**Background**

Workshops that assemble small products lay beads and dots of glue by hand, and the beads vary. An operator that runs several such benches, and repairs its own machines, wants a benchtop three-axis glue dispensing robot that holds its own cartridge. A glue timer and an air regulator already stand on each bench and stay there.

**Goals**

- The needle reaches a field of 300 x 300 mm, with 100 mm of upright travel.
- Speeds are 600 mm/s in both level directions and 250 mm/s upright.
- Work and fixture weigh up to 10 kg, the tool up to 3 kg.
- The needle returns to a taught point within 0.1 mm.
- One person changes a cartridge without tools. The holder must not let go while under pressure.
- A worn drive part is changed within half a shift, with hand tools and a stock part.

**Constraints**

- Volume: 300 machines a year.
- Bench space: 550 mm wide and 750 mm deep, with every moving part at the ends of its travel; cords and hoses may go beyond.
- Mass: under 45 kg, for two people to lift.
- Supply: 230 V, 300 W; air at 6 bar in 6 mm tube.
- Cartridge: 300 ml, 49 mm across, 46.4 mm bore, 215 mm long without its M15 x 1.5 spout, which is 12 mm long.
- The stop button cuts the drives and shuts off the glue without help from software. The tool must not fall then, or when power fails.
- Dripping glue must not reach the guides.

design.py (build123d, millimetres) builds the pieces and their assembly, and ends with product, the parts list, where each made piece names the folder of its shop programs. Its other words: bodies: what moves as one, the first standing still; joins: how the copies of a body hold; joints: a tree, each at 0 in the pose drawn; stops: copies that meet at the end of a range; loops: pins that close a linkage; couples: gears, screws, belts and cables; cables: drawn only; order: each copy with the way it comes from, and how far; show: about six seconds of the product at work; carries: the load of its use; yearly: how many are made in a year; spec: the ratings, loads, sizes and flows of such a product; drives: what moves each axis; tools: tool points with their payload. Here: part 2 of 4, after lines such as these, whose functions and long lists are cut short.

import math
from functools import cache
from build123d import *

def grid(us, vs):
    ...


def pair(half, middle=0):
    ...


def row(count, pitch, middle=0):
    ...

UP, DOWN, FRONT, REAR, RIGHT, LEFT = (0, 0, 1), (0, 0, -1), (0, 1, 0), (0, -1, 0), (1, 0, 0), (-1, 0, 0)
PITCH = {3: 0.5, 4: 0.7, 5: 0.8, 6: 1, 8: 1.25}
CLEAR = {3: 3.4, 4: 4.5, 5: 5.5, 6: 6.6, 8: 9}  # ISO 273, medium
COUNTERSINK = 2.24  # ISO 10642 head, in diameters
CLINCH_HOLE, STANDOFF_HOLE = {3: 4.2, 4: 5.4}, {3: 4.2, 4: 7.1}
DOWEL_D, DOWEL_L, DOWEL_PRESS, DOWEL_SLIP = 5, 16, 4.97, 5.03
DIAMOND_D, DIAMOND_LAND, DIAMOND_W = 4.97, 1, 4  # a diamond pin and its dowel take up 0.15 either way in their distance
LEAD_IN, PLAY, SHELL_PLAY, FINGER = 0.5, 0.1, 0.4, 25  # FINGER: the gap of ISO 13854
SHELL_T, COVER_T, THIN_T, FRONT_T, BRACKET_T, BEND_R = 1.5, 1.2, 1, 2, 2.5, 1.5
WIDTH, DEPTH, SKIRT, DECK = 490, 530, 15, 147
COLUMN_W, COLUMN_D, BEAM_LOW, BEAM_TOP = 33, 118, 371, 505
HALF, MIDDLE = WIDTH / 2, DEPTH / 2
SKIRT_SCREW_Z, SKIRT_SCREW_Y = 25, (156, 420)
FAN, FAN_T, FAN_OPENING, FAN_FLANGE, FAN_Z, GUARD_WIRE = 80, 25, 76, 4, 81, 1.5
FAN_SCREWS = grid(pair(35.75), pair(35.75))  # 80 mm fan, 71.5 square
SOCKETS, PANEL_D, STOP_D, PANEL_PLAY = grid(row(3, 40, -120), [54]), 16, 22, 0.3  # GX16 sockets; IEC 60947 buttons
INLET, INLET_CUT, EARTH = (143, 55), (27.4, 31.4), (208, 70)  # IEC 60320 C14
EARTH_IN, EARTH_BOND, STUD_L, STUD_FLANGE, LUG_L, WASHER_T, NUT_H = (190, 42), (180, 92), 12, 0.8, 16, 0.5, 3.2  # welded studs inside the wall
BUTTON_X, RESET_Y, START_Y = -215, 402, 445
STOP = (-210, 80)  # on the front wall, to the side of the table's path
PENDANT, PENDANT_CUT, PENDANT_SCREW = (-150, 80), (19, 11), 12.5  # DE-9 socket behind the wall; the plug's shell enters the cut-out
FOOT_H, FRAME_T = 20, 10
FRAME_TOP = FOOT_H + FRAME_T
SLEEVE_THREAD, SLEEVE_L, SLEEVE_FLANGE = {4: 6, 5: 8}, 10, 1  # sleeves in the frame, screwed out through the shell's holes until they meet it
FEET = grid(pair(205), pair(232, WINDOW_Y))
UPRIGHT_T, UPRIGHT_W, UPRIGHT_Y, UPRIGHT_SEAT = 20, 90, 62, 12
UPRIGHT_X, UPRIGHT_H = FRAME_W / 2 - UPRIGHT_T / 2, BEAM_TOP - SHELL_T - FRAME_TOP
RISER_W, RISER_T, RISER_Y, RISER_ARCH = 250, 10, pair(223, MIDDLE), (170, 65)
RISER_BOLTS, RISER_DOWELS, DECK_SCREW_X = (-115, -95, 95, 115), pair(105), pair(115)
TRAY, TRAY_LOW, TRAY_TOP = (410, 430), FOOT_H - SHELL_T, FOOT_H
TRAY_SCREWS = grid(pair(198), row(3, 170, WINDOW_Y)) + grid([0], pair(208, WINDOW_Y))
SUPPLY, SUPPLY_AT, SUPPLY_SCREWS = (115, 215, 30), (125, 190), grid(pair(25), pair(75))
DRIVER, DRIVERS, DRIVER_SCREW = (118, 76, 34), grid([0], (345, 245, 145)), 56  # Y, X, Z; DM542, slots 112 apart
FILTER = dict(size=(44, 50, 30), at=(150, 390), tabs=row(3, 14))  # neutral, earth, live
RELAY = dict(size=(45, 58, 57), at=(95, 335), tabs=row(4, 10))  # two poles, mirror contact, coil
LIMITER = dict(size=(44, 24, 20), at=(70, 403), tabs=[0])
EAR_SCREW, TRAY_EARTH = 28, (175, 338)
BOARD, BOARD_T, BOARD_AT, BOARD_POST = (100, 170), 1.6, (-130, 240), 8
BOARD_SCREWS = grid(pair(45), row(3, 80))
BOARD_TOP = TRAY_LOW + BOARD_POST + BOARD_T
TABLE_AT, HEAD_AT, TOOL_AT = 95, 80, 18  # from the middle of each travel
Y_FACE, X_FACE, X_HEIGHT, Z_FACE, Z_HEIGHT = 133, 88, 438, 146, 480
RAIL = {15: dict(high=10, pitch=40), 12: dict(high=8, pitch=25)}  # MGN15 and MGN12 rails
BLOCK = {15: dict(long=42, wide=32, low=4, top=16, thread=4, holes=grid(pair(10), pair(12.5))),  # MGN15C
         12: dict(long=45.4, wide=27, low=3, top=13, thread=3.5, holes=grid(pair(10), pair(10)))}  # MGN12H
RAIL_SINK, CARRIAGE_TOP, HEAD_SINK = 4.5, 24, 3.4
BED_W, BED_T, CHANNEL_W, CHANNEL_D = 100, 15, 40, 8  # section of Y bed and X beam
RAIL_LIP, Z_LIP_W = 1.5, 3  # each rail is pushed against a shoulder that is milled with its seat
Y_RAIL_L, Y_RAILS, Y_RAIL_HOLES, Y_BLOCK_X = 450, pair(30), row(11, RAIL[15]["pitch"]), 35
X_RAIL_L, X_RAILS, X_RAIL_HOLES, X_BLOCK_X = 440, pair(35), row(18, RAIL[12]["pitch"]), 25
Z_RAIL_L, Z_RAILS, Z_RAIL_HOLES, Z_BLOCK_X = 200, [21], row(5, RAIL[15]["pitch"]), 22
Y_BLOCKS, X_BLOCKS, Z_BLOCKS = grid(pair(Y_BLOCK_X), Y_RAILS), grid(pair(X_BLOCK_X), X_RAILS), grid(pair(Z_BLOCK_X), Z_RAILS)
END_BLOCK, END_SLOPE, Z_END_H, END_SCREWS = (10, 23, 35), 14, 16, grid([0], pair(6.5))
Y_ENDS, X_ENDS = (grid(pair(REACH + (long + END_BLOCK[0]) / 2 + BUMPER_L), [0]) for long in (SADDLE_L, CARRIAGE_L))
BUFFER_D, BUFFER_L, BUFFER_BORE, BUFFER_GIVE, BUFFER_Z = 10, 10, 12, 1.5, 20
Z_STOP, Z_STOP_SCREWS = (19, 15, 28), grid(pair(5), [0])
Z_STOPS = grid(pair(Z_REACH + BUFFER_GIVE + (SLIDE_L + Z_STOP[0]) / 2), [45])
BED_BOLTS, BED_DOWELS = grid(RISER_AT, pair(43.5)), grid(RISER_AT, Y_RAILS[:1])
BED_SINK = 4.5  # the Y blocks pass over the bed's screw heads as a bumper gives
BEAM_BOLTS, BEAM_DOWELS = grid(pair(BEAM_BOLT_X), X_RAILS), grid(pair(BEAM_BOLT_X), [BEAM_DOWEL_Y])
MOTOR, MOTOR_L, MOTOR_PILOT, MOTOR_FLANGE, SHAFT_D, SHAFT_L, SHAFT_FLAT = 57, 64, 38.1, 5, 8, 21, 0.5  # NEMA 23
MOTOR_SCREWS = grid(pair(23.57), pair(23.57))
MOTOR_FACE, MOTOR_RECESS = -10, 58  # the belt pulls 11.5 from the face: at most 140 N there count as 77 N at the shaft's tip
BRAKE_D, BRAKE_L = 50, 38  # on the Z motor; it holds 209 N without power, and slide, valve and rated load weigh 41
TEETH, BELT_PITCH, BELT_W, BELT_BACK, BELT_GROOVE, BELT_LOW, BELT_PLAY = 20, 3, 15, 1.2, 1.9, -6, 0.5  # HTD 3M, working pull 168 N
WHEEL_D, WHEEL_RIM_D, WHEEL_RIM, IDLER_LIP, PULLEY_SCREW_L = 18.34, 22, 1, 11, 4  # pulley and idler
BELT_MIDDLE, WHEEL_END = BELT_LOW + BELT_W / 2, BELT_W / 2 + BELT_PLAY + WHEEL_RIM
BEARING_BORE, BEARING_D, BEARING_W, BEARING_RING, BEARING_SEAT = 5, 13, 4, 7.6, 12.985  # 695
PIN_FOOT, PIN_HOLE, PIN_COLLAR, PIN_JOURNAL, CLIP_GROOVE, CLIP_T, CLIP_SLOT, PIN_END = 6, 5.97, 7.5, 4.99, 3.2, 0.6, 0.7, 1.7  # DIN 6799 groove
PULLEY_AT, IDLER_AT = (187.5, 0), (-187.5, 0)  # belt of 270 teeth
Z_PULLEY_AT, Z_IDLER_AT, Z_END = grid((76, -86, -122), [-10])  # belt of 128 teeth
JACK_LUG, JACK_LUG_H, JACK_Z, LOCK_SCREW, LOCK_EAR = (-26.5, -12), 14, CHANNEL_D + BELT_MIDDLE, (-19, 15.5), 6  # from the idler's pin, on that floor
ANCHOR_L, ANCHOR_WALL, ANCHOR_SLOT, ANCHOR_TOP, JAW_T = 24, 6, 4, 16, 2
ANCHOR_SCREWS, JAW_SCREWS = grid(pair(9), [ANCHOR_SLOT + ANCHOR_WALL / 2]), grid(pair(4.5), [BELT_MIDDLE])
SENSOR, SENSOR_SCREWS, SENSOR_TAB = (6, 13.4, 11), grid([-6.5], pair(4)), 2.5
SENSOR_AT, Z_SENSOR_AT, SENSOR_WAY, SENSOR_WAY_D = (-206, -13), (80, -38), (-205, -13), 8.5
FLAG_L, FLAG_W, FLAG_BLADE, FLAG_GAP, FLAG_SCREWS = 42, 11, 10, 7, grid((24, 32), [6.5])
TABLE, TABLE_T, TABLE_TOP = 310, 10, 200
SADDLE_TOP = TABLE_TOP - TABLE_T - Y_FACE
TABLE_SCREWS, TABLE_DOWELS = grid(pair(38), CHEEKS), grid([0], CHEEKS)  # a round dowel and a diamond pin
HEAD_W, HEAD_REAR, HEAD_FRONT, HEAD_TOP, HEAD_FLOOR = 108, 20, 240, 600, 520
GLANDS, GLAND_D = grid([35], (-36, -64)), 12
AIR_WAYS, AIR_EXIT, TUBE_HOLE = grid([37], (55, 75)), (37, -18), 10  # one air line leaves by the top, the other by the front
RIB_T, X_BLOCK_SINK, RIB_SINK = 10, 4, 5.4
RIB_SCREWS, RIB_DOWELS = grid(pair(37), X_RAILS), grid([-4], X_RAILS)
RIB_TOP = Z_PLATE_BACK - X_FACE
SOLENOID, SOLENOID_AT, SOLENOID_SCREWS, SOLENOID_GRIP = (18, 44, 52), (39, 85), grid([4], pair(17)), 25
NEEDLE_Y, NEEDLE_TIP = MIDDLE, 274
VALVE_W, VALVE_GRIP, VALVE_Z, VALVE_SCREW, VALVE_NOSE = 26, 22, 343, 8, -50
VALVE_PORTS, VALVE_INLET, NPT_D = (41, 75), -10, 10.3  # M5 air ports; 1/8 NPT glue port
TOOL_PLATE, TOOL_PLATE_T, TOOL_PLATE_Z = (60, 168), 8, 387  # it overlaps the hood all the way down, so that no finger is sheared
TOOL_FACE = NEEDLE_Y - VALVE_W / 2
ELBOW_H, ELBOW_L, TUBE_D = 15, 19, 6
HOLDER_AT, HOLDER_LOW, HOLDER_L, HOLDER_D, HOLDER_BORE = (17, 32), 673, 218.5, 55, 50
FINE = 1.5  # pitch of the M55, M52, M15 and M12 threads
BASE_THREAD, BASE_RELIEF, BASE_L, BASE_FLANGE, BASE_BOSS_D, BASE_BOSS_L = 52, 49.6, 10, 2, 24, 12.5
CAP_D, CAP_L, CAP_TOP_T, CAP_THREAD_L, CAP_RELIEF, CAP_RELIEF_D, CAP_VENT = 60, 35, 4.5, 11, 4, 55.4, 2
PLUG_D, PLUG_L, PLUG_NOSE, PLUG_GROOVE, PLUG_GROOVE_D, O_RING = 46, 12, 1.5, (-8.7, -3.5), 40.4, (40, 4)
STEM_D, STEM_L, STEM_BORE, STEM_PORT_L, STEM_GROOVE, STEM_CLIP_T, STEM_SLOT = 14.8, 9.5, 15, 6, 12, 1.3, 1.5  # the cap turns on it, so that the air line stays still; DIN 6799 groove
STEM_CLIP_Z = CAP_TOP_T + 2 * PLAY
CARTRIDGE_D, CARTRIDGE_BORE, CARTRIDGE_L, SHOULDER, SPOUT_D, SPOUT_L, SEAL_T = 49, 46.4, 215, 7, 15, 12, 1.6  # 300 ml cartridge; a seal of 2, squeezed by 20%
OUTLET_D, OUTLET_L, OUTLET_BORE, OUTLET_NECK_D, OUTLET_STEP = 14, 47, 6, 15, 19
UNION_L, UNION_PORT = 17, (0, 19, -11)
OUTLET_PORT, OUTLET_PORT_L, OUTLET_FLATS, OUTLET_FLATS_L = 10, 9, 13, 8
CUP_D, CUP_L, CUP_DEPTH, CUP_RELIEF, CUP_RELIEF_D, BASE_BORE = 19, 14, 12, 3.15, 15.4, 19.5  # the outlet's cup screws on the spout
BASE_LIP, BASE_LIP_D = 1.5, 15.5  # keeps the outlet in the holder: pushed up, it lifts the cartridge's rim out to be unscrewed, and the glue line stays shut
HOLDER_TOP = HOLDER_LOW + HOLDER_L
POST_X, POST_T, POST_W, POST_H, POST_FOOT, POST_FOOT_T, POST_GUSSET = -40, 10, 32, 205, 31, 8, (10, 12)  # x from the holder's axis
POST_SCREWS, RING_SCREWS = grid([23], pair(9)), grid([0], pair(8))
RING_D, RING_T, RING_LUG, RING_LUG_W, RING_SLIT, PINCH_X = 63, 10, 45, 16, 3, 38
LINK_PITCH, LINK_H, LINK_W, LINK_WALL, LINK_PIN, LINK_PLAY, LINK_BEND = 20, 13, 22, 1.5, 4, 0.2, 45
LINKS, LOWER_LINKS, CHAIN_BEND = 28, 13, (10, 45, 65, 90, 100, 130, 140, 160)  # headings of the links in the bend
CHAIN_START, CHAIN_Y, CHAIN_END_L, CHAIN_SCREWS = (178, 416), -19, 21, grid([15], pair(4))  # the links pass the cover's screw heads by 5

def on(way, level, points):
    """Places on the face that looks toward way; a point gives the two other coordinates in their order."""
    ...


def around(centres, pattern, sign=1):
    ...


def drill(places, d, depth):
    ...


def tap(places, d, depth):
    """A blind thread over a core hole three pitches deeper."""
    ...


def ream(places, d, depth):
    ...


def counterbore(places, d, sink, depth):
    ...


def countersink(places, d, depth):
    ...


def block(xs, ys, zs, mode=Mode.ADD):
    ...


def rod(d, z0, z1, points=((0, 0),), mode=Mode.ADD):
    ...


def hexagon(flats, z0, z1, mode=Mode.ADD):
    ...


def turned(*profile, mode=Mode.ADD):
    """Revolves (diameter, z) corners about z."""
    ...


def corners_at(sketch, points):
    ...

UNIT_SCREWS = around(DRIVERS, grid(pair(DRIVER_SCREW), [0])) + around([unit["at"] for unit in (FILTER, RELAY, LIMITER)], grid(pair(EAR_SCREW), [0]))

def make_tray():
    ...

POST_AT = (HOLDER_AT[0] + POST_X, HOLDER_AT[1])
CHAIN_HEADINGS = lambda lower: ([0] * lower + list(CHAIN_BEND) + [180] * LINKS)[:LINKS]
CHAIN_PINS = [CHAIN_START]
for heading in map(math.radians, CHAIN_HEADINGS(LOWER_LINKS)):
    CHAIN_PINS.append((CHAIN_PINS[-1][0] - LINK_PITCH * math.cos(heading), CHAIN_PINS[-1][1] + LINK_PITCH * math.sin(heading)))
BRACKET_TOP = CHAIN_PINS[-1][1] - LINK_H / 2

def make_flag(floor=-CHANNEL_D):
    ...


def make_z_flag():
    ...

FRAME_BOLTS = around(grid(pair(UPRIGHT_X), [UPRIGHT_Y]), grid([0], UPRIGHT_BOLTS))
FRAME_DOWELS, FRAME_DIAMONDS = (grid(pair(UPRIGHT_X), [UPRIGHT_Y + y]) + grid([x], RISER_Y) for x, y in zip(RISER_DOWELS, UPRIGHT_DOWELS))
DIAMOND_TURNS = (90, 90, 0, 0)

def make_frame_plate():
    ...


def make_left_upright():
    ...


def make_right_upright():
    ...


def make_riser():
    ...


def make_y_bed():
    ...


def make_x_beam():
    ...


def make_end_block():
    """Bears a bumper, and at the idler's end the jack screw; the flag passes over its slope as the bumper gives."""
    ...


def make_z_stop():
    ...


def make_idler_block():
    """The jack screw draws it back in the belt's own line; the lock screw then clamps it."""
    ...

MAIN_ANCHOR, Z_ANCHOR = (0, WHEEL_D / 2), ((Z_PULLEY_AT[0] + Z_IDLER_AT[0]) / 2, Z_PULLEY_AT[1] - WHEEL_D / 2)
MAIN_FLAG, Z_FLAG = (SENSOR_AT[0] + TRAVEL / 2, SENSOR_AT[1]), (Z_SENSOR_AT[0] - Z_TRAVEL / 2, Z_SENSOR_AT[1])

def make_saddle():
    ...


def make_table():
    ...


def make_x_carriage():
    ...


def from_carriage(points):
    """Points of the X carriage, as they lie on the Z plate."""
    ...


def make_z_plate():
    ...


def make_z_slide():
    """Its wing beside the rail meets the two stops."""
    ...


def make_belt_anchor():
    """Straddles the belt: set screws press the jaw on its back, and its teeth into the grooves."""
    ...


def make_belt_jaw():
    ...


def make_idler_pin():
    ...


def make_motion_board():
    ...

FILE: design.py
def make_holder_post():
    t, (run, rise) = POST_T / 2, POST_GUSSET
    with BuildPart() as post:
        with BuildSketch(Plane.XZ) as outline:
            gusset = [(t + run, POST_FOOT_T), (t, POST_FOOT_T + rise)]
            Polygon((-t, 0), (POST_FOOT, 0), (POST_FOOT, POST_FOOT_T), *gusset, (t, POST_H), (-t, POST_H), align=None)
            fillet(corners_at(outline, gusset), 7)
        extrude(amount=POST_W / 2, both=True)
        drill(on(DOWN, 0, POST_SCREWS), CLEAR[5], POST_FOOT_T)
        tap(on(UP, POST_H, RING_SCREWS), 4, 12)
    return post.part


def make_clamp_ring():
    tail, cheek = POST_T / 2 + 1 - POST_X, (RING_LUG_W - RING_SLIT) / 2
    with BuildPart() as ring:
        with BuildSketch() as outline:
            Circle(RING_D / 2)
            Rectangle(tail, POST_W, align=(Align.MAX, Align.CENTER))
            Rectangle(RING_LUG, RING_LUG_W, align=(Align.MIN, Align.CENTER))
            fillet([v for v in outline.vertices() if abs(math.hypot(v.X, v.Y) - RING_D / 2) < 0.01], 5.5)
            Circle((HOLDER_D + PLAY) / 2, mode=Mode.SUBTRACT)
            Rectangle(RING_LUG, RING_SLIT, align=(Align.MIN, Align.CENTER), mode=Mode.SUBTRACT)
        extrude(amount=RING_T)
        countersink(on(UP, RING_T, around([(POST_X, 0)], RING_SCREWS)), 4, RING_T)
        drill(on(REAR, -RING_LUG_W / 2, [(PINCH_X, RING_T / 2)]), CLEAR[4], cheek)
        drill(on(FRONT, RING_LUG_W / 2, [(PINCH_X, RING_T / 2)]), 4, cheek)
    return ring.part


def make_holder_tube():
    with BuildPart() as tube:  # M52 x 1.5 inside at the foot, M55 x 1.5 outside at the top
        turned((BASE_THREAD, 0), (HOLDER_D, 0), (HOLDER_D, HOLDER_L - 1), (HOLDER_D - 2, HOLDER_L), (HOLDER_BORE, HOLDER_L), (HOLDER_BORE, BASE_L + 3), (BASE_THREAD, BASE_L + 3))
    return tube.part


SEAT_LOW = BASE_L - SHOULDER * (CARTRIDGE_D - BASE_BORE) / (CARTRIDGE_D - SPOUT_D)


def make_holder_base():
    low, root = -BASE_FLANGE - BASE_BOSS_L, BASE_RELIEF
    with BuildPart() as base:  # its cone bears the cartridge's shoulder
        turned((BASE_BORE, low + BASE_LIP), (BASE_LIP_D, low + BASE_LIP), (BASE_LIP_D, low),
               (BASE_BOSS_D - 2, low), (BASE_BOSS_D, low + 1), (BASE_BOSS_D, -BASE_FLANGE), (HOLDER_D, -BASE_FLANGE), (HOLDER_D, 0), (root, 0),
               (root, 2 * FINE), (BASE_THREAD, 2 * FINE), (BASE_THREAD, BASE_L - 1), (BASE_THREAD - 2, BASE_L), (CARTRIDGE_D, BASE_L), (BASE_BORE, SEAT_LOW))
    return base.part


CAP_THREAD = (-CAP_TOP_T - CAP_RELIEF - CAP_THREAD_L, -CAP_TOP_T - CAP_RELIEF)
CAP_VENT_Z = -CAP_TOP_T - CAP_RELIEF / 2


def make_holder_cap():
    """Knurled; it stops on the tube's end."""
    relief, (start, end) = CAP_RELIEF_D, CAP_THREAD
    with BuildPart() as cap:
        turned((STEM_BORE, 0), (CAP_D - 3, 0), (CAP_D, -1.5), (CAP_D, LEAD_IN - CAP_L), (CAP_D - 2 * LEAD_IN, -CAP_L), (relief, -CAP_L), (relief, start),
               (HOLDER_D, start), (HOLDER_D, end), (relief, end), (relief, -CAP_TOP_T), (STEM_BORE, -CAP_TOP_T))
        drill(on(FRONT, CAP_D / 2, [(0, CAP_VENT_Z)]), CAP_VENT, CAP_D - HOLDER_D)
    return cap.part


def make_cap_plug():
    (low, high), clip = PLUG_GROOVE, STEM_CLIP_Z
    with BuildPart() as plug:
        turned((0, -PLUG_L), (PLUG_D - PLUG_NOSE, -PLUG_L), (PLUG_D, PLUG_NOSE - PLUG_L), (PLUG_D, low), (PLUG_GROOVE_D, low), (PLUG_GROOVE_D, high), (PLUG_D, high), (PLUG_D, 0),
               (STEM_D, 0), (STEM_D, clip), (STEM_GROOVE, clip), (STEM_GROOVE, clip + STEM_SLOT), (STEM_D, clip + STEM_SLOT),
               (STEM_D, STEM_L - LEAD_IN), (STEM_D - 2 * LEAD_IN, STEM_L), (0, STEM_L))
        Hole((5 - PITCH[5]) / 2)
        drill(on(UP, STEM_L, [(0, 0)]), 5, STEM_PORT_L)
    return plug.part


def make_outlet():
    neck, floor = OUTLET_L - CUP_L, OUTLET_L - CUP_DEPTH
    with BuildPart() as outlet:  # M15 x 1.5 for the cartridge's spout, which seals on the cup's floor; M10 x 1 port below
        turned((OUTLET_PORT, 0), (OUTLET_D, 0), (OUTLET_D, OUTLET_STEP), (OUTLET_NECK_D, OUTLET_STEP), (OUTLET_NECK_D, neck),
               (CUP_D, neck), (CUP_D, OUTLET_L), (SPOUT_D, OUTLET_L), (SPOUT_D, floor + CUP_RELIEF),
               (CUP_RELIEF_D, floor + CUP_RELIEF), (CUP_RELIEF_D, floor), (OUTLET_BORE, floor),
               (OUTLET_BORE, OUTLET_PORT_L + 3.9), (OUTLET_PORT - 1, OUTLET_PORT_L + 3), (OUTLET_PORT - 1, OUTLET_PORT_L), (OUTLET_PORT, OUTLET_PORT_L))
        for side in (-1, 1):
            block(pair(OUTLET_D), (side * OUTLET_FLATS / 2, side * OUTLET_D), (0, OUTLET_FLATS_L), Mode.SUBTRACT)  # spanner flats
    return outlet.part


# ======================================================================== Bought: fasteners
def shank(d, length, top=0):
    tip = min(0.12 * d, 0.6)
    turned((0, top), (d, top), (d, tip - length), (d - 2 * tip, -length), (0, -length))


@cache
def make_cap_screw(d, length):  # ISO 4762
    head, key = {3: (5.5, 2.5), 4: (7, 3), 5: (8.5, 4), 6: (10, 5), 8: (13, 6)}[d]
    with BuildPart() as screw:
        turned((0, 0), (head, 0), (head, 0.9 * d), (0.9 * head, d), (0, d))
        shank(d, length)
        hexagon(key, 0.45 * d, d, Mode.SUBTRACT)
    return screw.part


@cache
def make_button_screw(d, length):  # ISO 7380
    head, high, key = 1.9 * d, 0.55 * d, {3: 2, 4: 2.5, 5: 3}[d]
    with BuildPart() as screw:
        with BuildSketch(Plane.XZ):
            with BuildLine():
                Polyline((0.22 * head, high), (0, high), (0, 0), (head / 2, 0), (head / 2, 0.15 * high))
                RadiusArc((0.22 * head, high), (head / 2, 0.15 * high), 0.6 * head)
            make_face()
        revolve(axis=Axis.Z)
        shank(d, length)
        hexagon(key, 0.4 * high, high, Mode.SUBTRACT)
    return screw.part


@cache
def make_pan_screw(d, length):  # ISO 7045
    head, high = {3: (5.6, 2.4), 4: (8, 3.1)}[d]
    with BuildPart() as screw:
        rod(head, 0, high)
        fillet(screw.edges().sort_by(Axis.Z)[-1], high / 2)
        shank(d, length)
        with Locations((0, 0, high)):
            Box(d, d / 5, high, mode=Mode.SUBTRACT)
            Box(d / 5, d, high, mode=Mode.SUBTRACT)
    return screw.part


@cache
def make_flat_screw(d, length):  # ISO 10642
    with BuildPart() as screw:
        turned((0, 0), (COUNTERSINK * d, 0), (d, -0.62 * d), (0, -0.62 * d))
        shank(d, length, -0.62 * d)
        hexagon({4: 2.5, 5: 3, 6: 4}[d], -0.44 * d, 0, Mode.SUBTRACT)
    return screw.part


@cache
def make_set_screw(d, length):  # ISO 4026
    with BuildPart() as screw:
        shank(d, length)
        hexagon(d / 2, -d / 2, 0, Mode.SUBTRACT)
    return screw.part


@cache
def make_nut(d, flats, high):
    with BuildPart() as nut:
        hexagon(flats, 0, high)
        Hole(d / 2)
    return nut.part


def make_hex_bolt():  # ISO 4017 M4x25
    with BuildPart() as bolt:
        hexagon(7, 0, 2.8)
        shank(4, 25)
    return bolt.part


def make_thumb_screw():  # DIN 464 M4x16
    with BuildPart() as screw:
        turned((0, 0), (8, 0), (8, 6), (15, 6), (16, 6.5), (16, 9), (15, 9.5), (0, 9.5))
        shank(4, 16)
    return screw.part


def make_sleeve(d):
    with BuildPart() as sleeve:
        rod(SLEEVE_THREAD[d] + 3, -SLEEVE_FLANGE, 0)
        shank(SLEEVE_THREAD[d], SLEEVE_L)
        Hole(d / 2)
        Box(3 * d, 0.8, 1.4, mode=Mode.SUBTRACT)  # screwdriver slot
    return sleeve.part


def make_weld_stud():  # ISO 13918 PT
    with BuildPart() as stud:
        rod(5.5, 0, STUD_FLANGE)
        rod(4, 0, STUD_L)
    return stud.part


def make_clinch_stud():
    with BuildPart() as stud:
        rod(4, 0, STUD_L)
        chamfer(stud.edges().sort_by(Axis.Z)[-1], LEAD_IN)
    return stud.part


def make_jack_screw():
    with BuildPart() as screw:
        hexagon(5, 0, 4.5)
        shank(3, 6)
        drill(on(UP, 4.5, [(0, 0)]), 2.5, 4)
    return screw.part


@cache
def make_clinch_nut(d):
    body, high = {3: (6.3, 1.5), 4: (7.9, 2)}[d]
    with BuildPart() as nut:
        turned((d, -0.9), (CLINCH_HOLE[d], -0.9), (CLINCH_HOLE[d], 0), (body, 0), (body, high), (d, high))
    return nut.part


@cache
def make_ring(bore, d, high):
    """Standoffs, washers, bearing rings and the flat seal."""
    with BuildPart() as ring:
        turned((bore, 0), (d, 0), (d, high), (bore, high))
    return ring.part


def make_o_ring(bore, cord):
    with BuildPart() as ring:
        Torus((bore + cord) / 2, cord / 2)
    return ring.part


def make_spacer():
    with BuildPart() as spacer:
        rod(PIN_COLLAR, *pair(WHEEL_END - BEARING_W))
        Hole((BEARING_BORE + PLAY) / 2)
    return spacer.part


def make_dowel():  # ISO 2338
    with BuildPart() as dowel:
        rod(DOWEL_D, 0, DOWEL_L)
        chamfer(dowel.edges().filter_by(GeomType.CIRCLE), LEAD_IN)
    return dowel.part


def make_diamond_pin():
    """The m6 shank, below z = 0, sits 0.02 to 0.04 tight in its reamed hole; the head bears on two lands, toward +y and -y."""
    long, land, r, side = DOWEL_L / 2, DIAMOND_LAND / 2, DIAMOND_D / 2, DIAMOND_W / 2
    edge = math.sqrt(r ** 2 - land ** 2)
    with BuildPart() as pin:
        turned((0, -long), (DOWEL_D - 2 * LEAD_IN, -long), (DOWEL_D, LEAD_IN - long), (DOWEL_D, 0),
               (DIAMOND_D, 0), (DIAMOND_D, long - LEAD_IN), (DIAMOND_D - 2 * LEAD_IN, long), (0, long))
        with BuildSketch():
            with PolarLocations(0, 2):
                Polygon((side, 0), (land, -edge), (DOWEL_D, -edge), (DOWEL_D, edge), (land, edge), align=None)
        extrude(amount=long, mode=Mode.SUBTRACT)
    return pin.part


def make_clip(groove, d, thick):  # DIN 6799
    with BuildPart() as clip:
        with BuildSketch():
            Circle(d / 2)
            Circle(groove / 2, mode=Mode.SUBTRACT)
            Rectangle(d, 0.84 * groove, align=(Align.MIN, Align.CENTER), mode=Mode.SUBTRACT)
        extrude(amount=thick)
    return clip.part


@cache
def make_stud(d, high, thread, length):
    """Rubber feet, bumpers and buffers: a round body on a threaded stud."""
    with BuildPart() as stud:
        rod(d, 0, high)
        fillet(stud.edges().sort_by(Axis.Z)[-1], d / 10)
        shank(thread, length)
    return stud.part


def make_tie_mount():
    with BuildPart() as mount:
        block(pair(5), pair(7.5), (0, 13))
        block(pair(5), pair(3), (9, 11), Mode.SUBTRACT)
        drill(on(DOWN, 0, [(0, 0)]), 4, 8)
    return mount.part


@cache
def make_grommet(hole, bore):
    with BuildPart() as grommet:
        turned((bore, -1.5), (hole + 4, -1.5), (hole + 4, 0), (hole, 0), (hole, COVER_T), (hole + 4, COVER_T), (hole + 4, COVER_T + 1.5), (bore, COVER_T + 1.5))
    return grommet.part


# ======================================================================== Bought: guides and drives
def rail_section(size, play=0):
    high = RAIL[size]["high"]
    with BuildSketch(Plane.YZ) as section:
        Rectangle(size + 2 * play, high + play, align=(Align.CENTER, Align.MIN))
        with Locations(*grid(pair(size / 2), [high - 2.5])):
            Rectangle(2 - 2 * play, 2 - 2 * play, mode=Mode.SUBTRACT)  # ball tracks
    return section.sketch


def make_rail(size, length, holes):
    with BuildPart() as rail:
        extrude(rail_section(size), length / 2, both=True)
        with Locations(*on(UP, RAIL[size]["high"], grid(holes, [0]))):
            CounterBoreHole(1.75, 3, RAIL_SINK, RAIL[size]["high"])
    return rail.part


@cache
def make_guide_block(size):
    b = BLOCK[size]
    with BuildPart() as runner:
        block(pair(b["long"] / 2), pair(b["wide"] / 2), (b["low"], b["top"] - 0.5))  # with end caps and wipers
        block(pair(b["long"] / 2 - 7), pair(b["wide"] / 2), (b["low"], b["top"]))
        extrude(rail_section(size, 0.03), b["long"], both=True, mode=Mode.SUBTRACT)
        drill(on(UP, b["top"], b["holes"]), 3, b["thread"])
    return runner.part


def make_motor(brake=False):
    corner, end = MOTOR / 2, -MOTOR_L - BRAKE_L
    with BuildPart() as motor:
        with BuildSketch():
            RectangleRounded(MOTOR, MOTOR, 4)
        extrude(amount=-MOTOR_L)
        with BuildSketch(Plane.XY.offset(-MOTOR_FLANGE)):
            with Locations(*grid(pair(corner), pair(corner))):
                RectangleRounded(20, 20, 4.5)
        extrude(amount=-MOTOR_L, mode=Mode.SUBTRACT)
        rod(MOTOR_PILOT, 0, 1.6)
        block(pair(8), (corner, corner + 7), (2 - MOTOR_L, 14 - MOTOR_L))  # keyed four-pin socket with its plug
        if brake:
            rod(BRAKE_D, -MOTOR_L, end)
            block(pair(5), (-BRAKE_D / 2 - 6, 2 - BRAKE_D / 2), (end + 24, end + 34))  # the coil's keyed two-pin socket with its plug
            rod(40, -MOTOR_L - 8, -MOTOR_L - 12, mode=Mode.SUBTRACT)  # springs clamp the disc here until the coil draws the armature back
        drill(on(UP, 0, MOTOR_SCREWS), 5, MOTOR_FLANGE)
        rod(30, -10, 10 - MOTOR_L, mode=Mode.SUBTRACT)
        rod(SHAFT_D + 0.06, 2, -MOTOR_L - 8 if brake else 3 - MOTOR_L, mode=Mode.SUBTRACT)
    return motor.part


def make_rotor(brake=False):
    with BuildPart() as rotor:
        rod(SHAFT_D, SHAFT_L, -MOTOR_L - 10 if brake else 4 - MOTOR_L)
        chamfer(rotor.edges().sort_by(Axis.Z)[-1], 0.3)
        rod(29.5, -10.05, 10.05 - MOTOR_L)
        if brake:
            rod(39, -MOTOR_L - 8.1, -MOTOR_L - 11.9)
        block((SHAFT_D / 2 - SHAFT_FLAT, SHAFT_D), pair(SHAFT_D), (5, SHAFT_L), Mode.SUBTRACT)
    return rotor.part


def toothed_wheel():
    with BuildSketch() as teeth:
        Circle(WHEEL_D / 2)
        with PolarLocations(WHEEL_D / 2 - BELT_PITCH / 10, TEETH):
            Circle(BELT_GROOVE / 2, mode=Mode.SUBTRACT)
    extrude(teeth.sketch, WHEEL_END, both=True)
    for side in (-1, 1):
        rod(WHEEL_RIM_D, side * WHEEL_END, side * (WHEEL_END - WHEEL_RIM))


PULLEY_SCREWS = on(RIGHT, WHEEL_D / 2, [(0, 0)]) + on(FRONT, WHEEL_D / 2, [(0, 0)])


def make_pulley():
    """Without a hub: its set screws lie under the teeth, one on the shaft's flat."""
    with BuildPart() as pulley:
        toothed_wheel()
        Hole(SHAFT_D / 2)
        drill(PULLEY_SCREWS, 4, 7)
    return pulley.part


def make_idler():
    with BuildPart() as idler:
        toothed_wheel()
        Hole(IDLER_LIP / 2)
        ream(on(UP, WHEEL_END, [(0, 0)]) + on(DOWN, -WHEEL_END, [(0, 0)]), BEARING_SEAT, BEARING_W)  # seats of two 695 bearings, N7
    return idler.part


def make_belt(pulley, idler):
    with BuildPart() as belt:
        with BuildSketch(Plane.XY.offset(BELT_LOW)):
            with Locations((Vector(pulley) + Vector(idler)) / 2):
                SlotCenterToCenter(math.dist(pulley, idler), WHEEL_D + 2 * BELT_BACK)
                SlotCenterToCenter(math.dist(pulley, idler), WHEEL_D, mode=Mode.SUBTRACT)
        extrude(amount=BELT_W)
    return belt.part


def make_home_switch():
    long, wide, high = SENSOR
    with BuildPart() as switch:
        block(pair(long / 2), pair(wide / 2), (0, high))
        block(pair(long / 2), pair(3), (5, high), Mode.SUBTRACT)
        block((-10, 0), pair(wide / 2), (0, SENSOR_TAB))
        drill(on(UP, SENSOR_TAB, SENSOR_SCREWS), 3.2, SENSOR_TAB)
    return switch.part


LINK_INSIDE = LINK_W / 2 - 2 * LINK_WALL - LINK_PLAY


def chain_ears(x, outer):
    """Ears about the pin at x: square toward +z, so that the chain stops straight, and cut back toward the bend."""
    r, s = LINK_H / 2, 1 if outer else -1
    face = LINK_W / 2 if outer else LINK_INSIDE + LINK_WALL
    stop = math.radians(LINK_BEND)
    corners = [(0, 0), (-r, 0), (-r, r), (r + 1, r), (r + 1, -r), (-r * math.tan(stop / 2), -r), (-r * math.sin(stop), -r * math.cos(stop))]
    for side in (-1, 1):
        with BuildSketch(Plane.XZ.offset(side * face)) as ear:
            Polygon(*[(x + s * u, v) for u, v in corners[::-s]], align=None)
            with Locations((x, 0)):
                Circle(r)
                if outer:
                    Circle((LINK_PIN + LINK_PLAY) / 2, mode=Mode.SUBTRACT)
        extrude(ear.sketch, LINK_WALL, dir=(0, side, 0))
        if not outer:
            with Locations((x, side * (face + LINK_W / 2) / 2, 0)):
                Cylinder(LINK_PIN / 2, LINK_W / 2 - face, rotation=(90, 0, 0))


def make_chain_link():
    xs = (LINK_H / 2 + LINK_PLAY, LINK_PITCH - LINK_H / 2 - LINK_PLAY)
    with BuildPart() as link:
        block(xs, pair(LINK_W / 2), pair(LINK_H / 2))
        block(xs, pair(LINK_INSIDE), pair(LINK_H / 2 - LINK_WALL), Mode.SUBTRACT)
        chain_ears(0, True)
        chain_ears(LINK_PITCH, False)
    return link.part


def make_chain_end(moving):
    s = 1 if moving else -1
    xs = (s * (LINK_H / 2 + LINK_PLAY), s * CHAIN_END_L)
    with BuildPart() as end:
        block(xs, pair(LINK_W / 2), pair(LINK_H / 2))
        chamfer(end.edges().filter_by(Axis.Y).sort_by(Axis((0, 0, 0), (s, 0, s)))[-1], 9)
        block(xs, pair(LINK_INSIDE), (s * (LINK_WALL - LINK_H / 2), s * LINK_H), Mode.SUBTRACT)
        chain_ears(0, moving)
        for y in row(3, 4.5):  # comb to which the cables are tied
            block((s * (CHAIN_END_L - 2), s * (CHAIN_END_L + 6)), pair(1.2, y), pair(1, s * (LINK_WALL + 1 - LINK_H / 2)))
        drill(on(UP, 0, around([(0, 0)], CHAIN_SCREWS, s)), CLEAR[3], LINK_H)
    return end.part


# ======================================================================== Bought: electrics. Panel parts have z out of the panel's face.
def make_fan():
    with BuildPart() as fan:
        with BuildSketch(Plane.XY, Plane.XY.offset(FAN_T - FAN_FLANGE)):
            RectangleRounded(FAN, FAN, 4)
        extrude(amount=FAN_FLANGE)
        rod(FAN - 1, 0, FAN_T)
        Hole(FAN_OPENING / 2)
        with BuildSketch():
            Circle(16)
            Rectangle(FAN - 2, 3, rotation=45)
            Rectangle(FAN - 2, 3, rotation=-45)
        extrude(amount=3)
        turned((0, 3), (8, 3), (8, 8), (22, 8), (22, 16), (0, 16))
        drill(on(UP, FAN_T, FAN_SCREWS), CLEAR[4], FAN_T)
    return fan.part


def make_impeller():
    with BuildPart() as impeller:
        with Locations((0, 0, 13.5)):
            with PolarLocations(25, 7):
                Box(22, 17, 1, rotation=(45, 0, 0))
        turned((8.1, 3.5), (33, 3.5), (33, 23), (0, 23), (0, 16.05), (22.5, 16.05), (22.5, 7.95), (8.1, 7.95))
    return impeller.part


def make_fan_guard():
    reach = math.hypot(*FAN_SCREWS[0])
    with BuildPart() as guard:
        with BuildSketch():
            Rectangle(2 * reach, GUARD_WIRE, rotation=45)
            Rectangle(2 * reach, GUARD_WIRE, rotation=-45)
            with Locations(*FAN_SCREWS):
                Circle(CLEAR[4] / 2 + GUARD_WIRE)
                Circle(CLEAR[4] / 2, mode=Mode.SUBTRACT)
        extrude(amount=GUARD_WIRE)
        with Locations((0, 0, 1.3 * GUARD_WIRE)):
            for radius in row(6, 6, 22):
                Torus(radius, GUARD_WIRE / 2)
    return guard.part


def make_round_socket():  # GX16, four pins
    with BuildPart() as socket:
        turned((0, -10), (PANEL_D, -10), (PANEL_D, 0), (19, 0), (19, 2), (PANEL_D, 2), (PANEL_D, 8), (12.6, 8), (12.6, -2), (0, -2))
        rod(1.5, -14, 4, grid(pair(2.5), pair(2.5)))
        block(pair(0.8), (5.3, 6.5), (-2, 8))
    return socket.part


def make_round_plug():
    with BuildPart() as plug:
        turned((PANEL_D, 3), (18.5, 3), (18.5, 12), (15, 12), (15, 28), (11, 33), (11, 40), (0, 40), (0, 8), (PANEL_D, 8))
    return plug.part


def barbs(wide, high):
    """Spring catches of a snap-in part, behind the wall."""
    with BuildSketch(Plane.XZ) as catch:
        Polygon((-wide / 2 - 0.6, -SHELL_T), (-wide / 2, -7), (wide / 2, -7), (wide / 2 + 0.6, -SHELL_T), align=None)
    extrude(catch.sketch, high / 2, both=True)
    for side in (-1, 1):
        block((side * (wide / 2 - 2), side * (wide / 2 - 0.8)), pair(high / 2 + 0.5), (-9, -0.5), Mode.SUBTRACT)
        block((side * (wide / 2 - 2), side * wide), pair(high / 2 + 0.5), (-1, -0.5), Mode.SUBTRACT)
        for edge in pair(high / 2 + 0.25):
            block((side * (wide / 2 - 2), side * wide), pair(0.25, edge), (-9, -0.5), Mode.SUBTRACT)

def make_mains_inlet():  # C14 over its fuse drawer
    wide, high = INLET_CUT[0] - 0.2, INLET_CUT[1] - 0.2
    with BuildPart() as inlet:
        block(pair(wide / 2 + 2), pair(high / 2 + 1), (0, 2.5))
        fillet(inlet.edges().filter_by(Axis.Z), 2)
        block(pair(wide / 2), pair(high / 2), (-19, 0))
        barbs(wide, 8)
        block(pair(11), (-4, 12), (-14, 2.5), Mode.SUBTRACT)
        block(pair(11), (-14, -7), (2.5, 3.5))
        for x in row(3, 7):
            block(pair(0.4, x), pair(3), (-27, -19))
    return inlet.part


def make_mains_plug():  # C13
    with BuildPart() as plug:
        block(pair(11), pair(8.02), (-14, 2.5))  # held by friction
        with BuildSketch(Plane.XY.offset(2.5)):
            RectangleRounded(26, 19, 3)
        with BuildSketch(Plane.XY.offset(32)):
            RectangleRounded(18, 15, 3)
        loft()
        turned((0, 32), (12, 32), (9, 48), (0, 48))
    return plug.part


def make_rocker():
    with BuildPart() as rocker:
        block(pair(10.5), pair(7.5), (0, 2))
        block(pair(9.5), pair(6.35), (-11, 0))
        barbs(19, 5)
        block(pair(3.9), pair(2.4), (-17.1, -11))
        with BuildSketch(Plane.XZ):
            Polygon((-8.3, 2), (8.3, 2), (8.3, 5), (-8.3, 3), align=None)
        extrude(amount=5, both=True)
    return rocker.part


def make_pendant_socket():  # DE-9
    with BuildPart() as socket:
        block(pair(15.5), pair(6.3), (-SHELL_T - 5, -SHELL_T))
        with BuildSketch(Plane.XY.offset(-14)) as shell:
            Trapezoid(17, 8.4, 80)
            fillet(shell.vertices(), 2)
        extrude(amount=18.5)
        drill(on(UP, 4.5, grid(row(5, 2.77), [-1.42]) + grid(row(4, 2.77), [1.42])), 1.1, 5)
        drill(on(UP, -SHELL_T, grid(pair(PENDANT_SCREW), [0])), 3, 5)
    return socket.part


def make_earth_lug():
    with BuildPart() as lug:
        rod(9, 0, THIN_T)
        block((-LUG_L, 0), pair(2.5), (0, THIN_T))
        block((-LUG_L, -LUG_L / 2), pair(2.5), (0, 5))
        Hole(4.3 / 2)
    return lug.part


STOP_STROKE = 4


def make_stop_switch():
    with BuildPart() as switch:
        turned((0, -44), (20, -44), (20, -14), (STOP_D, -14), (STOP_D, 0), (29, 0), (29, 10), (26, 13), (0, 13))
        rod(14.1, 4, 13, mode=Mode.SUBTRACT)
        rod(17, 2 - STOP_STROKE, 4, mode=Mode.SUBTRACT)
    return switch.part


def make_stop_knob():
    with BuildPart() as knob:
        with BuildSketch(Plane.XZ):
            with BuildLine():
                Polyline((0, 33), (0, 2), (8.2, 2), (8.2, 4), (7, 4), (7, 18), (17, 18), (20, 21), (20, 28))
                RadiusArc((0, 33), (20, 28), 42.5)
            make_face()
        revolve(axis=Axis.Z)
    return knob.part


def make_button():
    with BuildPart() as button:
        turned((0, -28), (14, -28), (14, -12), (PANEL_D, -12), (PANEL_D, 0), (21, 0), (21, 6), (17, 6), (17, 10), (15, 11), (0, 11))
    return button.part


def make_power_supply():
    w, l, h = SUPPLY
    with BuildPart() as supply:
        block(pair(w / 2), pair(l / 2), (0, h))
        block(pair(w / 2 - 2), (l / 2 - 16, l / 2), (18, h), Mode.SUBTRACT)
        for x in row(10, 9.5):
            block(pair(0.6, x), (l / 2 - 15, l / 2 - 1), (18, 25))  # nine-way terminal strip
        with BuildSketch(Plane.XY.offset(h)):
            with Locations(*grid(row(8, 10), (-55, 30))):
                SlotOverall(60, 4, rotation=90)
        extrude(amount=-1, mode=Mode.SUBTRACT)
        drill(on(DOWN, 0, SUPPLY_SCREWS), 4, 6)
    return supply.part


EAR_T = 3
DRIVER_PLUGS = {"signal": (-30, -32), "motor": (12, -32), "power": (36, -32)}


def make_driver():
    l, w, h = DRIVER
    with BuildPart() as driver:
        block(pair(l / 2), pair(w / 2), (0, EAR_T))
        block(pair(l / 2 - 10), pair(w / 2), (0, h))
        for x in row(11, 8):
            block(pair(2.5, x), pair(w / 2), (EAR_T, 11), Mode.SUBTRACT)  # heat sink
        block(pair(l / 2), (-w / 2, 12 - w / 2), (16, h), Mode.SUBTRACT)
        for (x, y), poles in zip(DRIVER_PLUGS.values(), (6, 4, 2)):
            block(pair(poles * 2.54, x), pair(4.5, y), (16, h - 4))
        with BuildSketch():
            with Locations(*grid(pair(l / 2), [0])):
                SlotCenterToCenter(l - 2 * DRIVER_SCREW, CLEAR[4])
        extrude(amount=EAR_T, mode=Mode.SUBTRACT)
    return driver.part


def make_eared_unit(kind):
    """Mains filter, relay and inrush limiter: a case with two ears and two rows of tabs on top."""
    w, l, h = kind["size"]
    with BuildPart() as unit:
        with BuildSketch():
            RectangleRounded(w, l, 3)
        extrude(amount=h)
        with BuildSketch():
            SlotCenterToCenter(2 * EAR_SCREW, 11)
        extrude(amount=EAR_T)
        with Locations(*on(UP, h, grid(kind["tabs"], pair(l / 2 - 6)))):
            Box(6.3, 0.8, 16)
        drill(on(UP, EAR_T, grid(pair(EAR_SCREW), [0])), CLEAR[4], EAR_T)
    return unit.part


# ======================================================================== Bought: air and glue
def make_solenoid():
    w, l, h = SOLENOID
    with BuildPart() as valve:
        block(pair(w / 2), pair(l / 2), (0, h))
        block(pair(w / 2 - 1), (l / 2, l / 2 + 20), (14, 40))  # coil
        drill(on(UP, h, around([(-SOLENOID_AT[0], HEAD_REAR - SOLENOID_AT[1])], AIR_WAYS)), TUBE_D + 0.2, 4)
        drill(on(REAR, -l / 2, around([(-SOLENOID_AT[0], HEAD_TOP - BRACKET_TOP)], GLANDS)), TUBE_D + 0.2, 4)
        counterbore(on(UP, h, SOLENOID_SCREWS), 3, h - SOLENOID_GRIP, h)
    return valve.part


def make_gland():
    """The air tube passes through it into the solenoid's push-in port."""
    with BuildPart() as gland:
        hexagon(14, 0, 6)
        rod(GLAND_D, -6.5, 0)
        rod(11, 6, 11)
        Hole(TUBE_D / 2)
    return gland.part


def make_elbow(thread, length):
    """Swivel elbow for 6 mm tube; the tube leaves along x."""
    with BuildPart() as elbow:
        hexagon(max(10, math.ceil(thread) + 1), 0, 7)
        rod(thread, -length, 0)
        rod(9.5, 7, ELBOW_H)
        with Locations((ELBOW_L / 2 - 3, 0, ELBOW_H)):
            Cylinder(6, ELBOW_L + 6, rotation=(0, 90, 0))
        fillet(elbow.edges().filter_by(GeomType.CIRCLE).filter_by(lambda e: abs(e.radius - 6) < 0.01).sort_by(Axis.X)[0], 1)
        rod(2.5, -length, ELBOW_H, mode=Mode.SUBTRACT)
        drill(on(RIGHT, ELBOW_L, [(0, ELBOW_H)]), 4, ELBOW_L + 2)
        drill(on(RIGHT, ELBOW_L, [(0, ELBOW_H)]), TUBE_D, 12)
    return elbow.part


def make_hose_union():
    """Swivel elbow with a compression nut; the tube leaves toward the front."""
    _, reach, level = UNION_PORT
    with BuildPart() as union:
        rod(OUTLET_PORT, 7, 0)
        hexagon(14, -4, 0)
        rod(12, -4, -UNION_L)
        fillet(union.edges().sort_by(Axis.Z)[0], 3)
        with BuildSketch(Plane((0, 0, level), RIGHT, FRONT)):
            Circle(4)
        extrude(amount=reach)
        with BuildSketch(Plane((0, reach, level), RIGHT, FRONT)):
            RegularPolygon(6, 6, major_radius=False)
        extrude(amount=-9)
        rod(4, 7, level - 2.5, mode=Mode.SUBTRACT)
        drill(on(FRONT, reach, [(0, level)]), 3.8, reach)
    return union.part


def make_cartridge():
    bore = CARTRIDGE_BORE
    with BuildPart() as cartridge:
        turned((9, -SPOUT_L), (SPOUT_D, -SPOUT_L), (SPOUT_D, 0), (CARTRIDGE_D, SHOULDER), (CARTRIDGE_D, CARTRIDGE_L), (bore, CARTRIDGE_L), (bore, SHOULDER + 1.5), (9, 1))
        rod(bore + 1, CARTRIDGE_L - 26, CARTRIDGE_L - 23)  # its piston
    return cartridge.part


def make_valve():
    """Suck-back valve: Luer lock nose, fluid block, open stem, double-acting cylinder and stroke knob."""
    w = VALVE_W / 2
    with BuildPart() as valve:
        block(pair(w), pair(w), (-20, 14))
        block(pair(w), pair(w), (30, 86))
        chamfer(valve.edges().filter_by(Axis.Z), 1.5)
        rod(5, 14, 30, grid(pair(9), pair(7)))
        rod(3, 14, 30)
        hexagon(10, 14, 24)
        hexagon(13, -30, -20)
        turned((0, -30), (12, -30), (12, VALVE_NOSE + 5), (9, VALVE_NOSE), (0, VALVE_NOSE))
        hexagon(13, 86, 91)
        turned((0, 91), (9, 91), (9, 97), (20, 97), (20, 101.5), (19, 101.5), (19, 104), (20, 104), (20, 108), (18, 109), (0, 109))
        with BuildSketch(Plane.XY.offset(34), Plane.XY.offset(68)):  # seams of the cylinder's floor and cap
            Rectangle(VALVE_W, VALVE_W)
            Rectangle(VALVE_W - 1, VALVE_W - 1, mode=Mode.SUBTRACT)
        extrude(amount=0.4, mode=Mode.SUBTRACT)
        rod(14, 80, 86, grid(pair(w), pair(w)), Mode.SUBTRACT)
        rod(4.5, 80, 83, grid(pair(w - 3), pair(w - 3)))  # the cap's screws
        with Locations(*on(FRONT, w, grid(pair(VALVE_SCREW), [0]))):
            CounterBoreHole(CLEAR[4] / 2, 3.75, VALVE_W - VALVE_GRIP, VALVE_W)
        drill(on(LEFT, -w, grid([0], VALVE_PORTS)), 5, 6)
        drill(on(RIGHT, w, [(0, VALVE_INLET)]), NPT_D, 9)
        drill(on(RIGHT, w, [(0, VALVE_INLET)]), 4, w + 2)
        rod(3, VALVE_NOSE, VALVE_INLET, mode=Mode.SUBTRACT)
        drill(on(DOWN, VALVE_NOSE, [(0, 0)]), 7, 5)
    return valve.part


def make_needle():  # Luer lock, ISO 80369-7
    length = VALVE_Z + VALVE_NOSE - NEEDLE_TIP
    with BuildPart() as needle:
        turned((4, 5), (7, 5), (7, 0), (8, 0), (7, -10), (3, -12), (1.3, -12), (1.3, -length), (0.8, -length), (0.8, -9), (4, -7))
    return needle.part


# ======================================================================== Places
y_axis = Plane((0, MIDDLE, Y_FACE), FRONT, UP).location
x_axis = Plane((0, X_FACE, X_HEIGHT), LEFT, FRONT).location
z_axis = Plane((HEAD_AT, Z_FACE, Z_HEIGHT), UP, FRONT).location
saddle_at, carriage_at, slide_at = y_axis * Pos(TABLE_AT, 0), x_axis * Pos(-HEAD_AT, 0), z_axis * Pos(TOOL_AT, 0)
# Y, X, Z: the order of all copies that the axes share
pulleys = [axis * Pos(*at, BELT_MIDDLE) for axis, at in ((y_axis, PULLEY_AT), (x_axis, PULLEY_AT), (z_axis, Z_PULLEY_AT))]
idlers = [axis * Pos(*at, BELT_MIDDLE) for axis, at in ((y_axis, IDLER_AT), (x_axis, IDLER_AT), (z_axis, Z_IDLER_AT))]
rotors, idler_blocks = [p * Pos(0, 0, MOTOR_FACE - BELT_MIDDLE) for p in pulleys], [p * Pos(0, 0, -JACK_Z) for p in idlers]
motors = [p * Rot(0, 0, turn) for p, turn in zip(rotors, (0, 90, 180))]
bearings = [p * Pos(0, 0, z) for p in idlers for z in (-WHEEL_END, WHEEL_END - BEARING_W)]
end_blocks = [axis * Pos(*p, -CHANNEL_D) for axis, ends in ((y_axis, Y_ENDS), (x_axis, X_ENDS), (z_axis, [Z_END])) for p in ends]
z_stops = [z_axis * Pos(p) * Rot(0, 0, turn) for p, turn in zip(Z_STOPS, (0, 180))]
switches = [y_axis * Pos(*SENSOR_AT, -CHANNEL_D), x_axis * Pos(*SENSOR_AT, -CHANNEL_D), z_axis * Pos(Z_SENSOR_AT) * Rot(0, 0, 180)]
anchors = [saddle_at * Pos(MAIN_ANCHOR), carriage_at * Pos(MAIN_ANCHOR), slide_at * Pos(Z_ANCHOR) * Rot(0, 0, 180)]
flags = [saddle_at * Pos(*MAIN_FLAG, CARRIAGE_TOP), carriage_at * Pos(*MAIN_FLAG, CARRIAGE_TOP), slide_at * Pos(*Z_FLAG, CARRIAGE_TOP) * Rot(0, 0, 180)]
hood_at, bracket_at, valve_at = Pos(HEAD_AT, HEAD_REAR, HEAD_TOP), Pos(HEAD_AT, 0, BRACKET_TOP), Pos(HEAD_AT, NEEDLE_Y, VALVE_Z)
holder_at = Pos(HEAD_AT + HOLDER_AT[0], HEAD_REAR + HOLDER_AT[1])
post_at, ring_at = hood_at * Pos(POST_AT), holder_at * Pos(0, 0, HEAD_TOP + POST_H)
tool_plate_at = Plane((HEAD_AT, TOOL_FACE, TOOL_PLATE_Z), LEFT, FRONT).location
plug_at = holder_at * Pos(0, 0, HOLDER_TOP)
air_elbows = [valve_at * Plane((-VALVE_W / 2, 0, z), (0, 1, 0.5), LEFT).location for z in VALVE_PORTS] + [plug_at * Pos(0, 0, STEM_L) * Rot(0, 0, 50)]
glue_elbow = valve_at * Plane((VALVE_W / 2, 0, VALVE_INLET), (0, 1, 0.5), RIGHT).location
chain_start = Pos(CHAIN_START[0], CHAIN_Y, CHAIN_START[1])
chain_end = Pos(CHAIN_PINS[-1][0], CHAIN_Y, CHAIN_PINS[-1][1])
links = [Pos(x, CHAIN_Y, z) * Rot(0, 180 + heading, 0) for (x, z), heading in zip(CHAIN_PINS, CHAIN_HEADINGS(LOWER_LINKS))]


def rear_wall(x, z):
    return Plane((x, 0, z), RIGHT, REAR).location


def front_wall(x, z):
    return Plane((x, DEPTH, z), LEFT, FRONT).location


def each(frames, places):
    return [frame * place for frame in frames for place in places]


fan_at = rear_wall(0, FAN_Z)
stop_at = front_wall(*STOP)
reset_at, start_at = (Pos(BUTTON_X, y, DECK + THIN_T) for y in (RESET_Y, START_Y))
behind_wall, under_deck = on(DOWN, -SHELL_T, [(0, 0)])[0], on(DOWN, -SHELL_T - THIN_T, [(0, 0)])[0]
beam_at, lip = Pos(0, 0, BEAM_LOW), COVER_T + SHELL_T
skirt_screws = grid(SKIRT_SCREW_Y, [SKIRT_SCREW_Z])
# The incoming earth has a stud to itself; the leads to tray, supply and filter leave from a second; the one outside takes a wrist strap.
earth_studs = on(FRONT, SHELL_T, [EARTH_IN, EARTH_BOND]) + on(REAR, 0, [EARTH])
seat_nuts = [Plane((x, SHELL_T + STUD_FLANGE, z), RIGHT, FRONT).location for x, z in (EARTH_IN, EARTH_BOND)]  # the lugs lie between two nuts
earth_seats = [p * Pos(0, 0, NUT_H) for p in seat_nuts] + [rear_wall(*EARTH) * Pos(0, 0, STUD_FLANGE), Pos(*TRAY_EARTH, TRAY_TOP)]
LUG_TURNS = ([0], [-90, 0, 180], [], [90])
earth_lugs = [seat * Pos(0, 0, k * THIN_T) * Rot(0, 0, turn) for seat, turns in zip(earth_seats, LUG_TURNS) for k, turn in enumerate(turns)]
earth_washers = [seat * Pos(0, 0, len(turns) * THIN_T) for seat, turns in zip(earth_seats, LUG_TURNS)]

if __name__ == "__main__":
    def copies(piece, places):
        return [place * piece for place in places]

    dowel, diamond_pin, button = make_dowel(), make_diamond_pin(), make_button()
    assembly = Compound(children=[
        Pos(0, 0, FOOT_H) * make_frame_plate(),  # Frame plate-1
        *copies(make_stud(30, FOOT_H, 8, FRAME_T), on(DOWN, FOOT_H, FEET)),  # Foot
        *copies(dowel, on(UP, FRAME_TOP - DOWEL_L / 2, FRAME_DOWELS)),  # Frame dowel
        *copies(diamond_pin, [Pos(*at, FRAME_TOP) * Rot(0, 0, turn) for at, turn in zip(FRAME_DIAMONDS, DIAMOND_TURNS)]),  # Diamond pin
        Pos(-UPRIGHT_X, UPRIGHT_Y, FRAME_TOP) * make_left_upright(),  # Left upright-1
        Pos(UPRIGHT_X, UPRIGHT_Y, FRAME_TOP) * make_right_upright(),  # Right upright-1
        *copies(make_cap_screw(8, 25), on(DOWN, FOOT_H, FRAME_BOLTS)),  # Upright screw
        *copies(make_riser(), [Pos(0, y, FRAME_TOP) * Rot(90, 0, 0) for y in RISER_Y]),  # Riser
        *copies(make_cap_screw(5, 20), on(DOWN, FOOT_H, grid(RISER_BOLTS, RISER_Y))),  # Riser screw

        Pos(0, 0, TRAY_LOW) * make_tray(),  # Tray-1
        *copies(make_button_screw(4, 8), on(DOWN, TRAY_LOW, TRAY_SCREWS)),  # Tray screw
        *copies(make_clinch_nut(4), on(DOWN, TRAY_LOW, UNIT_SCREWS)),  # Tray nut
        *copies(make_ring(3, STANDOFF_HOLE[3], BOARD_POST), on(UP, TRAY_LOW, around([BOARD_AT], BOARD_SCREWS))),  # Board standoff
        Pos(*BOARD_AT, TRAY_LOW + BOARD_POST) * make_motion_board(),  # Motion board-1
        *copies(make_pan_screw(3, 6), on(UP, BOARD_TOP, around([BOARD_AT], BOARD_SCREWS))),  # Board screw
        Pos(*SUPPLY_AT, TRAY_TOP) * make_power_supply(),  # Power supply-1
        *copies(make_button_screw(4, 6), on(DOWN, TRAY_LOW, around([SUPPLY_AT], SUPPLY_SCREWS))),  # Supply screw
        *copies(make_driver(), on(UP, TRAY_TOP, DRIVERS)),  # Driver
        Pos(*FILTER["at"], TRAY_TOP) * make_eared_unit(FILTER),  # Mains filter-1
        Pos(*RELAY["at"], TRAY_TOP) * make_eared_unit(RELAY),  # Relay-1
        Pos(*LIMITER["at"], TRAY_TOP) * make_eared_unit(LIMITER),  # Inrush limiter-1
        Pos(*TRAY_EARTH, TRAY_LOW) * make_clinch_stud(),  # Tray stud-1
        *copies(make_button_screw(4, 8), on(UP, TRAY_TOP + EAR_T, UNIT_SCREWS)),  # Unit screw

        y_axis * make_y_bed(),  # Y bed-1
        *copies(make_cap_screw(5, 20), each([y_axis], on(UP, RAIL_LIP - BED_SINK, BED_BOLTS))),  # Bed screw
        *copies(dowel, each([y_axis], on(UP, -BED_T - DOWEL_L / 2, BED_DOWELS))),  # Bed dowel
        *copies(make_rail(15, Y_RAIL_L, Y_RAIL_HOLES), [y_axis * Pos(0, v) for v in Y_RAILS]),  # Y rail
        *copies(make_cap_screw(3, 12), each([y_axis], on(UP, RAIL[15]["high"] - RAIL_SINK, grid(Y_RAIL_HOLES, Y_RAILS)))),  # Y rail screw
        *copies(make_guide_block(15), [saddle_at * Pos(p) for p in Y_BLOCKS]),  # Y block
        saddle_at * make_saddle(),  # Saddle-1
        *copies(make_cap_screw(3, 8), each([saddle_at], on(UP, CARRIAGE_TOP - HEAD_SINK, around(Y_BLOCKS, BLOCK[15]["holes"])))),  # Saddle screw
        saddle_at * Pos(*TABLE_DOWELS[0], SADDLE_TOP - DOWEL_L / 2) * dowel,  # Table dowel-1
        saddle_at * Pos(*TABLE_DOWELS[1], SADDLE_TOP) * Rot(0, 0, 90) * diamond_pin,  # Diamond pin-5
        saddle_at * Pos(0, 0, SADDLE_TOP) * make_table(),  # Table-1
        *copies(make_flat_screw(5, 20), each([saddle_at], on(UP, SADDLE_TOP + TABLE_T, TABLE_SCREWS))),  # Table screw

        x_axis * make_x_beam(),  # X beam-1
        *copies(make_cap_screw(6, 25), each([x_axis], on(UP, 0, BEAM_BOLTS))),  # Beam screw
        *copies(dowel, each([x_axis], on(UP, -BED_T - DOWEL_L / 2, BEAM_DOWELS))),  # Beam dowel
        *copies(make_rail(12, X_RAIL_L, X_RAIL_HOLES), [x_axis * Pos(0, v) for v in X_RAILS]),  # X rail
        *copies(make_cap_screw(3, 10), each([x_axis], on(UP, RAIL[12]["high"] - RAIL_SINK, grid(X_RAIL_HOLES, X_RAILS)))),  # X rail screw
        *copies(make_guide_block(12), [carriage_at * Pos(p) for p in X_BLOCKS]),  # X block
        carriage_at * make_x_carriage(),  # X carriage-1
        *copies(make_cap_screw(3, 10), each([carriage_at], on(UP, CARRIAGE_TOP - X_BLOCK_SINK, around(X_BLOCKS, BLOCK[12]["holes"])))),  # Carriage screw
        *copies(dowel, each([carriage_at], on(UP, RIB_TOP - DOWEL_L / 2, RIB_DOWELS))),  # Carriage dowel

        z_axis * make_z_plate(),  # Z plate-1
        *copies(make_cap_screw(5, 20), each([z_axis], on(UP, -RIB_SINK, from_carriage(RIB_SCREWS)))),  # Z plate screw
        z_axis * Pos(0, Z_RAILS[0]) * make_rail(15, Z_RAIL_L, Z_RAIL_HOLES),  # Z rail-1
        *copies(make_cap_screw(3, 12), each([z_axis], on(UP, RAIL[15]["high"] - RAIL_SINK, grid(Z_RAIL_HOLES, Z_RAILS)))),  # Z rail screw
        *copies(make_guide_block(15), [slide_at * Pos(p) for p in Z_BLOCKS]),  # Z block
        slide_at * make_z_slide(),  # Z slide-1
        *copies(make_cap_screw(3, 8), each([slide_at], on(UP, CARRIAGE_TOP - HEAD_SINK, around(Z_BLOCKS, BLOCK[15]["holes"])))),  # Slide screw
        *copies(make_z_stop(), z_stops),  # Z stop
        *copies(make_cap_screw(4, 16), each(z_stops, on(DOWN, MOTOR_FACE, Z_STOP_SCREWS))),  # Z stop screw
        *copies(make_stud(BUFFER_D, BUFFER_L, 4, 10), each(z_stops, on(RIGHT, Z_STOP[0] / 2 + BUFFER_GIVE - BUFFER_L, [(0, BUFFER_Z)]))),  # Buffer

        *copies(make_motor(), motors[:2]),  # Motor
        *copies(make_rotor(), rotors[:2]),  # Rotor
        motors[2] * make_motor(brake=True),  # Z motor-1
        rotors[2] * make_rotor(brake=True),  # Z rotor-1
        *copies(make_cap_screw(4, 12), each(rotors, on(DOWN, -MOTOR_FLANGE, MOTOR_SCREWS))),  # Motor screw
        *copies(make_pulley(), pulleys),  # Pulley
        *copies(make_set_screw(4, PULLEY_SCREW_L), each(pulleys, [on(way, SHAFT_D / 2 - flat + PULLEY_SCREW_L, [(0, 0)])[0] for way, flat in ((RIGHT, SHAFT_FLAT), (FRONT, 0))])),  # Pulley screw
        *copies(make_idler_block(), idler_blocks),  # Idler block
        *copies(make_cap_screw(4, 12), each(idler_blocks, on(UP, LOCK_EAR, [LOCK_SCREW]))),  # Lock screw
        *copies(make_hex_bolt(), each(end_blocks[::2], on(LEFT, -END_BLOCK[0] / 2, [(0, JACK_Z)]))),  # Jack screw
        *copies(make_idler_pin(), idlers),  # Idler pin
        *copies(make_idler(), idlers),  # Idler
        *copies(make_ring(BEARING_BORE, BEARING_RING, BEARING_W), bearings),  # Bearing inner ring
        *copies(make_ring(BEARING_RING + PLAY, BEARING_D, BEARING_W), bearings),  # Bearing outer ring
        *copies(make_spacer(), idlers),  # Spacer
        *copies(make_clip(CLIP_GROOVE, 7, CLIP_T), [p * Pos(0, 0, WHEEL_END) for p in idlers]),  # Clip
        *copies(make_belt(PULLEY_AT, IDLER_AT), [y_axis, x_axis]),  # Belt
        z_axis * make_belt(Z_PULLEY_AT, Z_IDLER_AT),  # Z belt-1
        *copies(make_belt_anchor(), anchors),  # Belt anchor
        *copies(make_belt_jaw(), each(anchors, [Pos(0, BELT_BACK, BELT_MIDDLE) * Rot(-90, 0, 0)])),  # Belt jaw
        *copies(make_set_screw(3, 6), each(anchors, on(FRONT, BELT_BACK + JAW_T + 6, JAW_SCREWS))),  # Jaw screw
        *copies(make_cap_screw(3, 10), each(anchors, on(UP, CARRIAGE_TOP - HEAD_SINK, ANCHOR_SCREWS))),  # Anchor screw
        *copies(make_home_switch(), switches),  # Home switch
        *copies(make_cap_screw(3, 8), each(switches, on(UP, SENSOR_TAB, SENSOR_SCREWS))),  # Switch screw
        *copies(make_flag(), flags[:2]),  # Flag
        flags[2] * make_z_flag(),  # Z flag-1
        *copies(make_button_screw(3, 6), each(flags, on(UP, THIN_T, FLAG_SCREWS))),  # Flag screw
        *copies(make_end_block(), end_blocks[:4]),  # End block
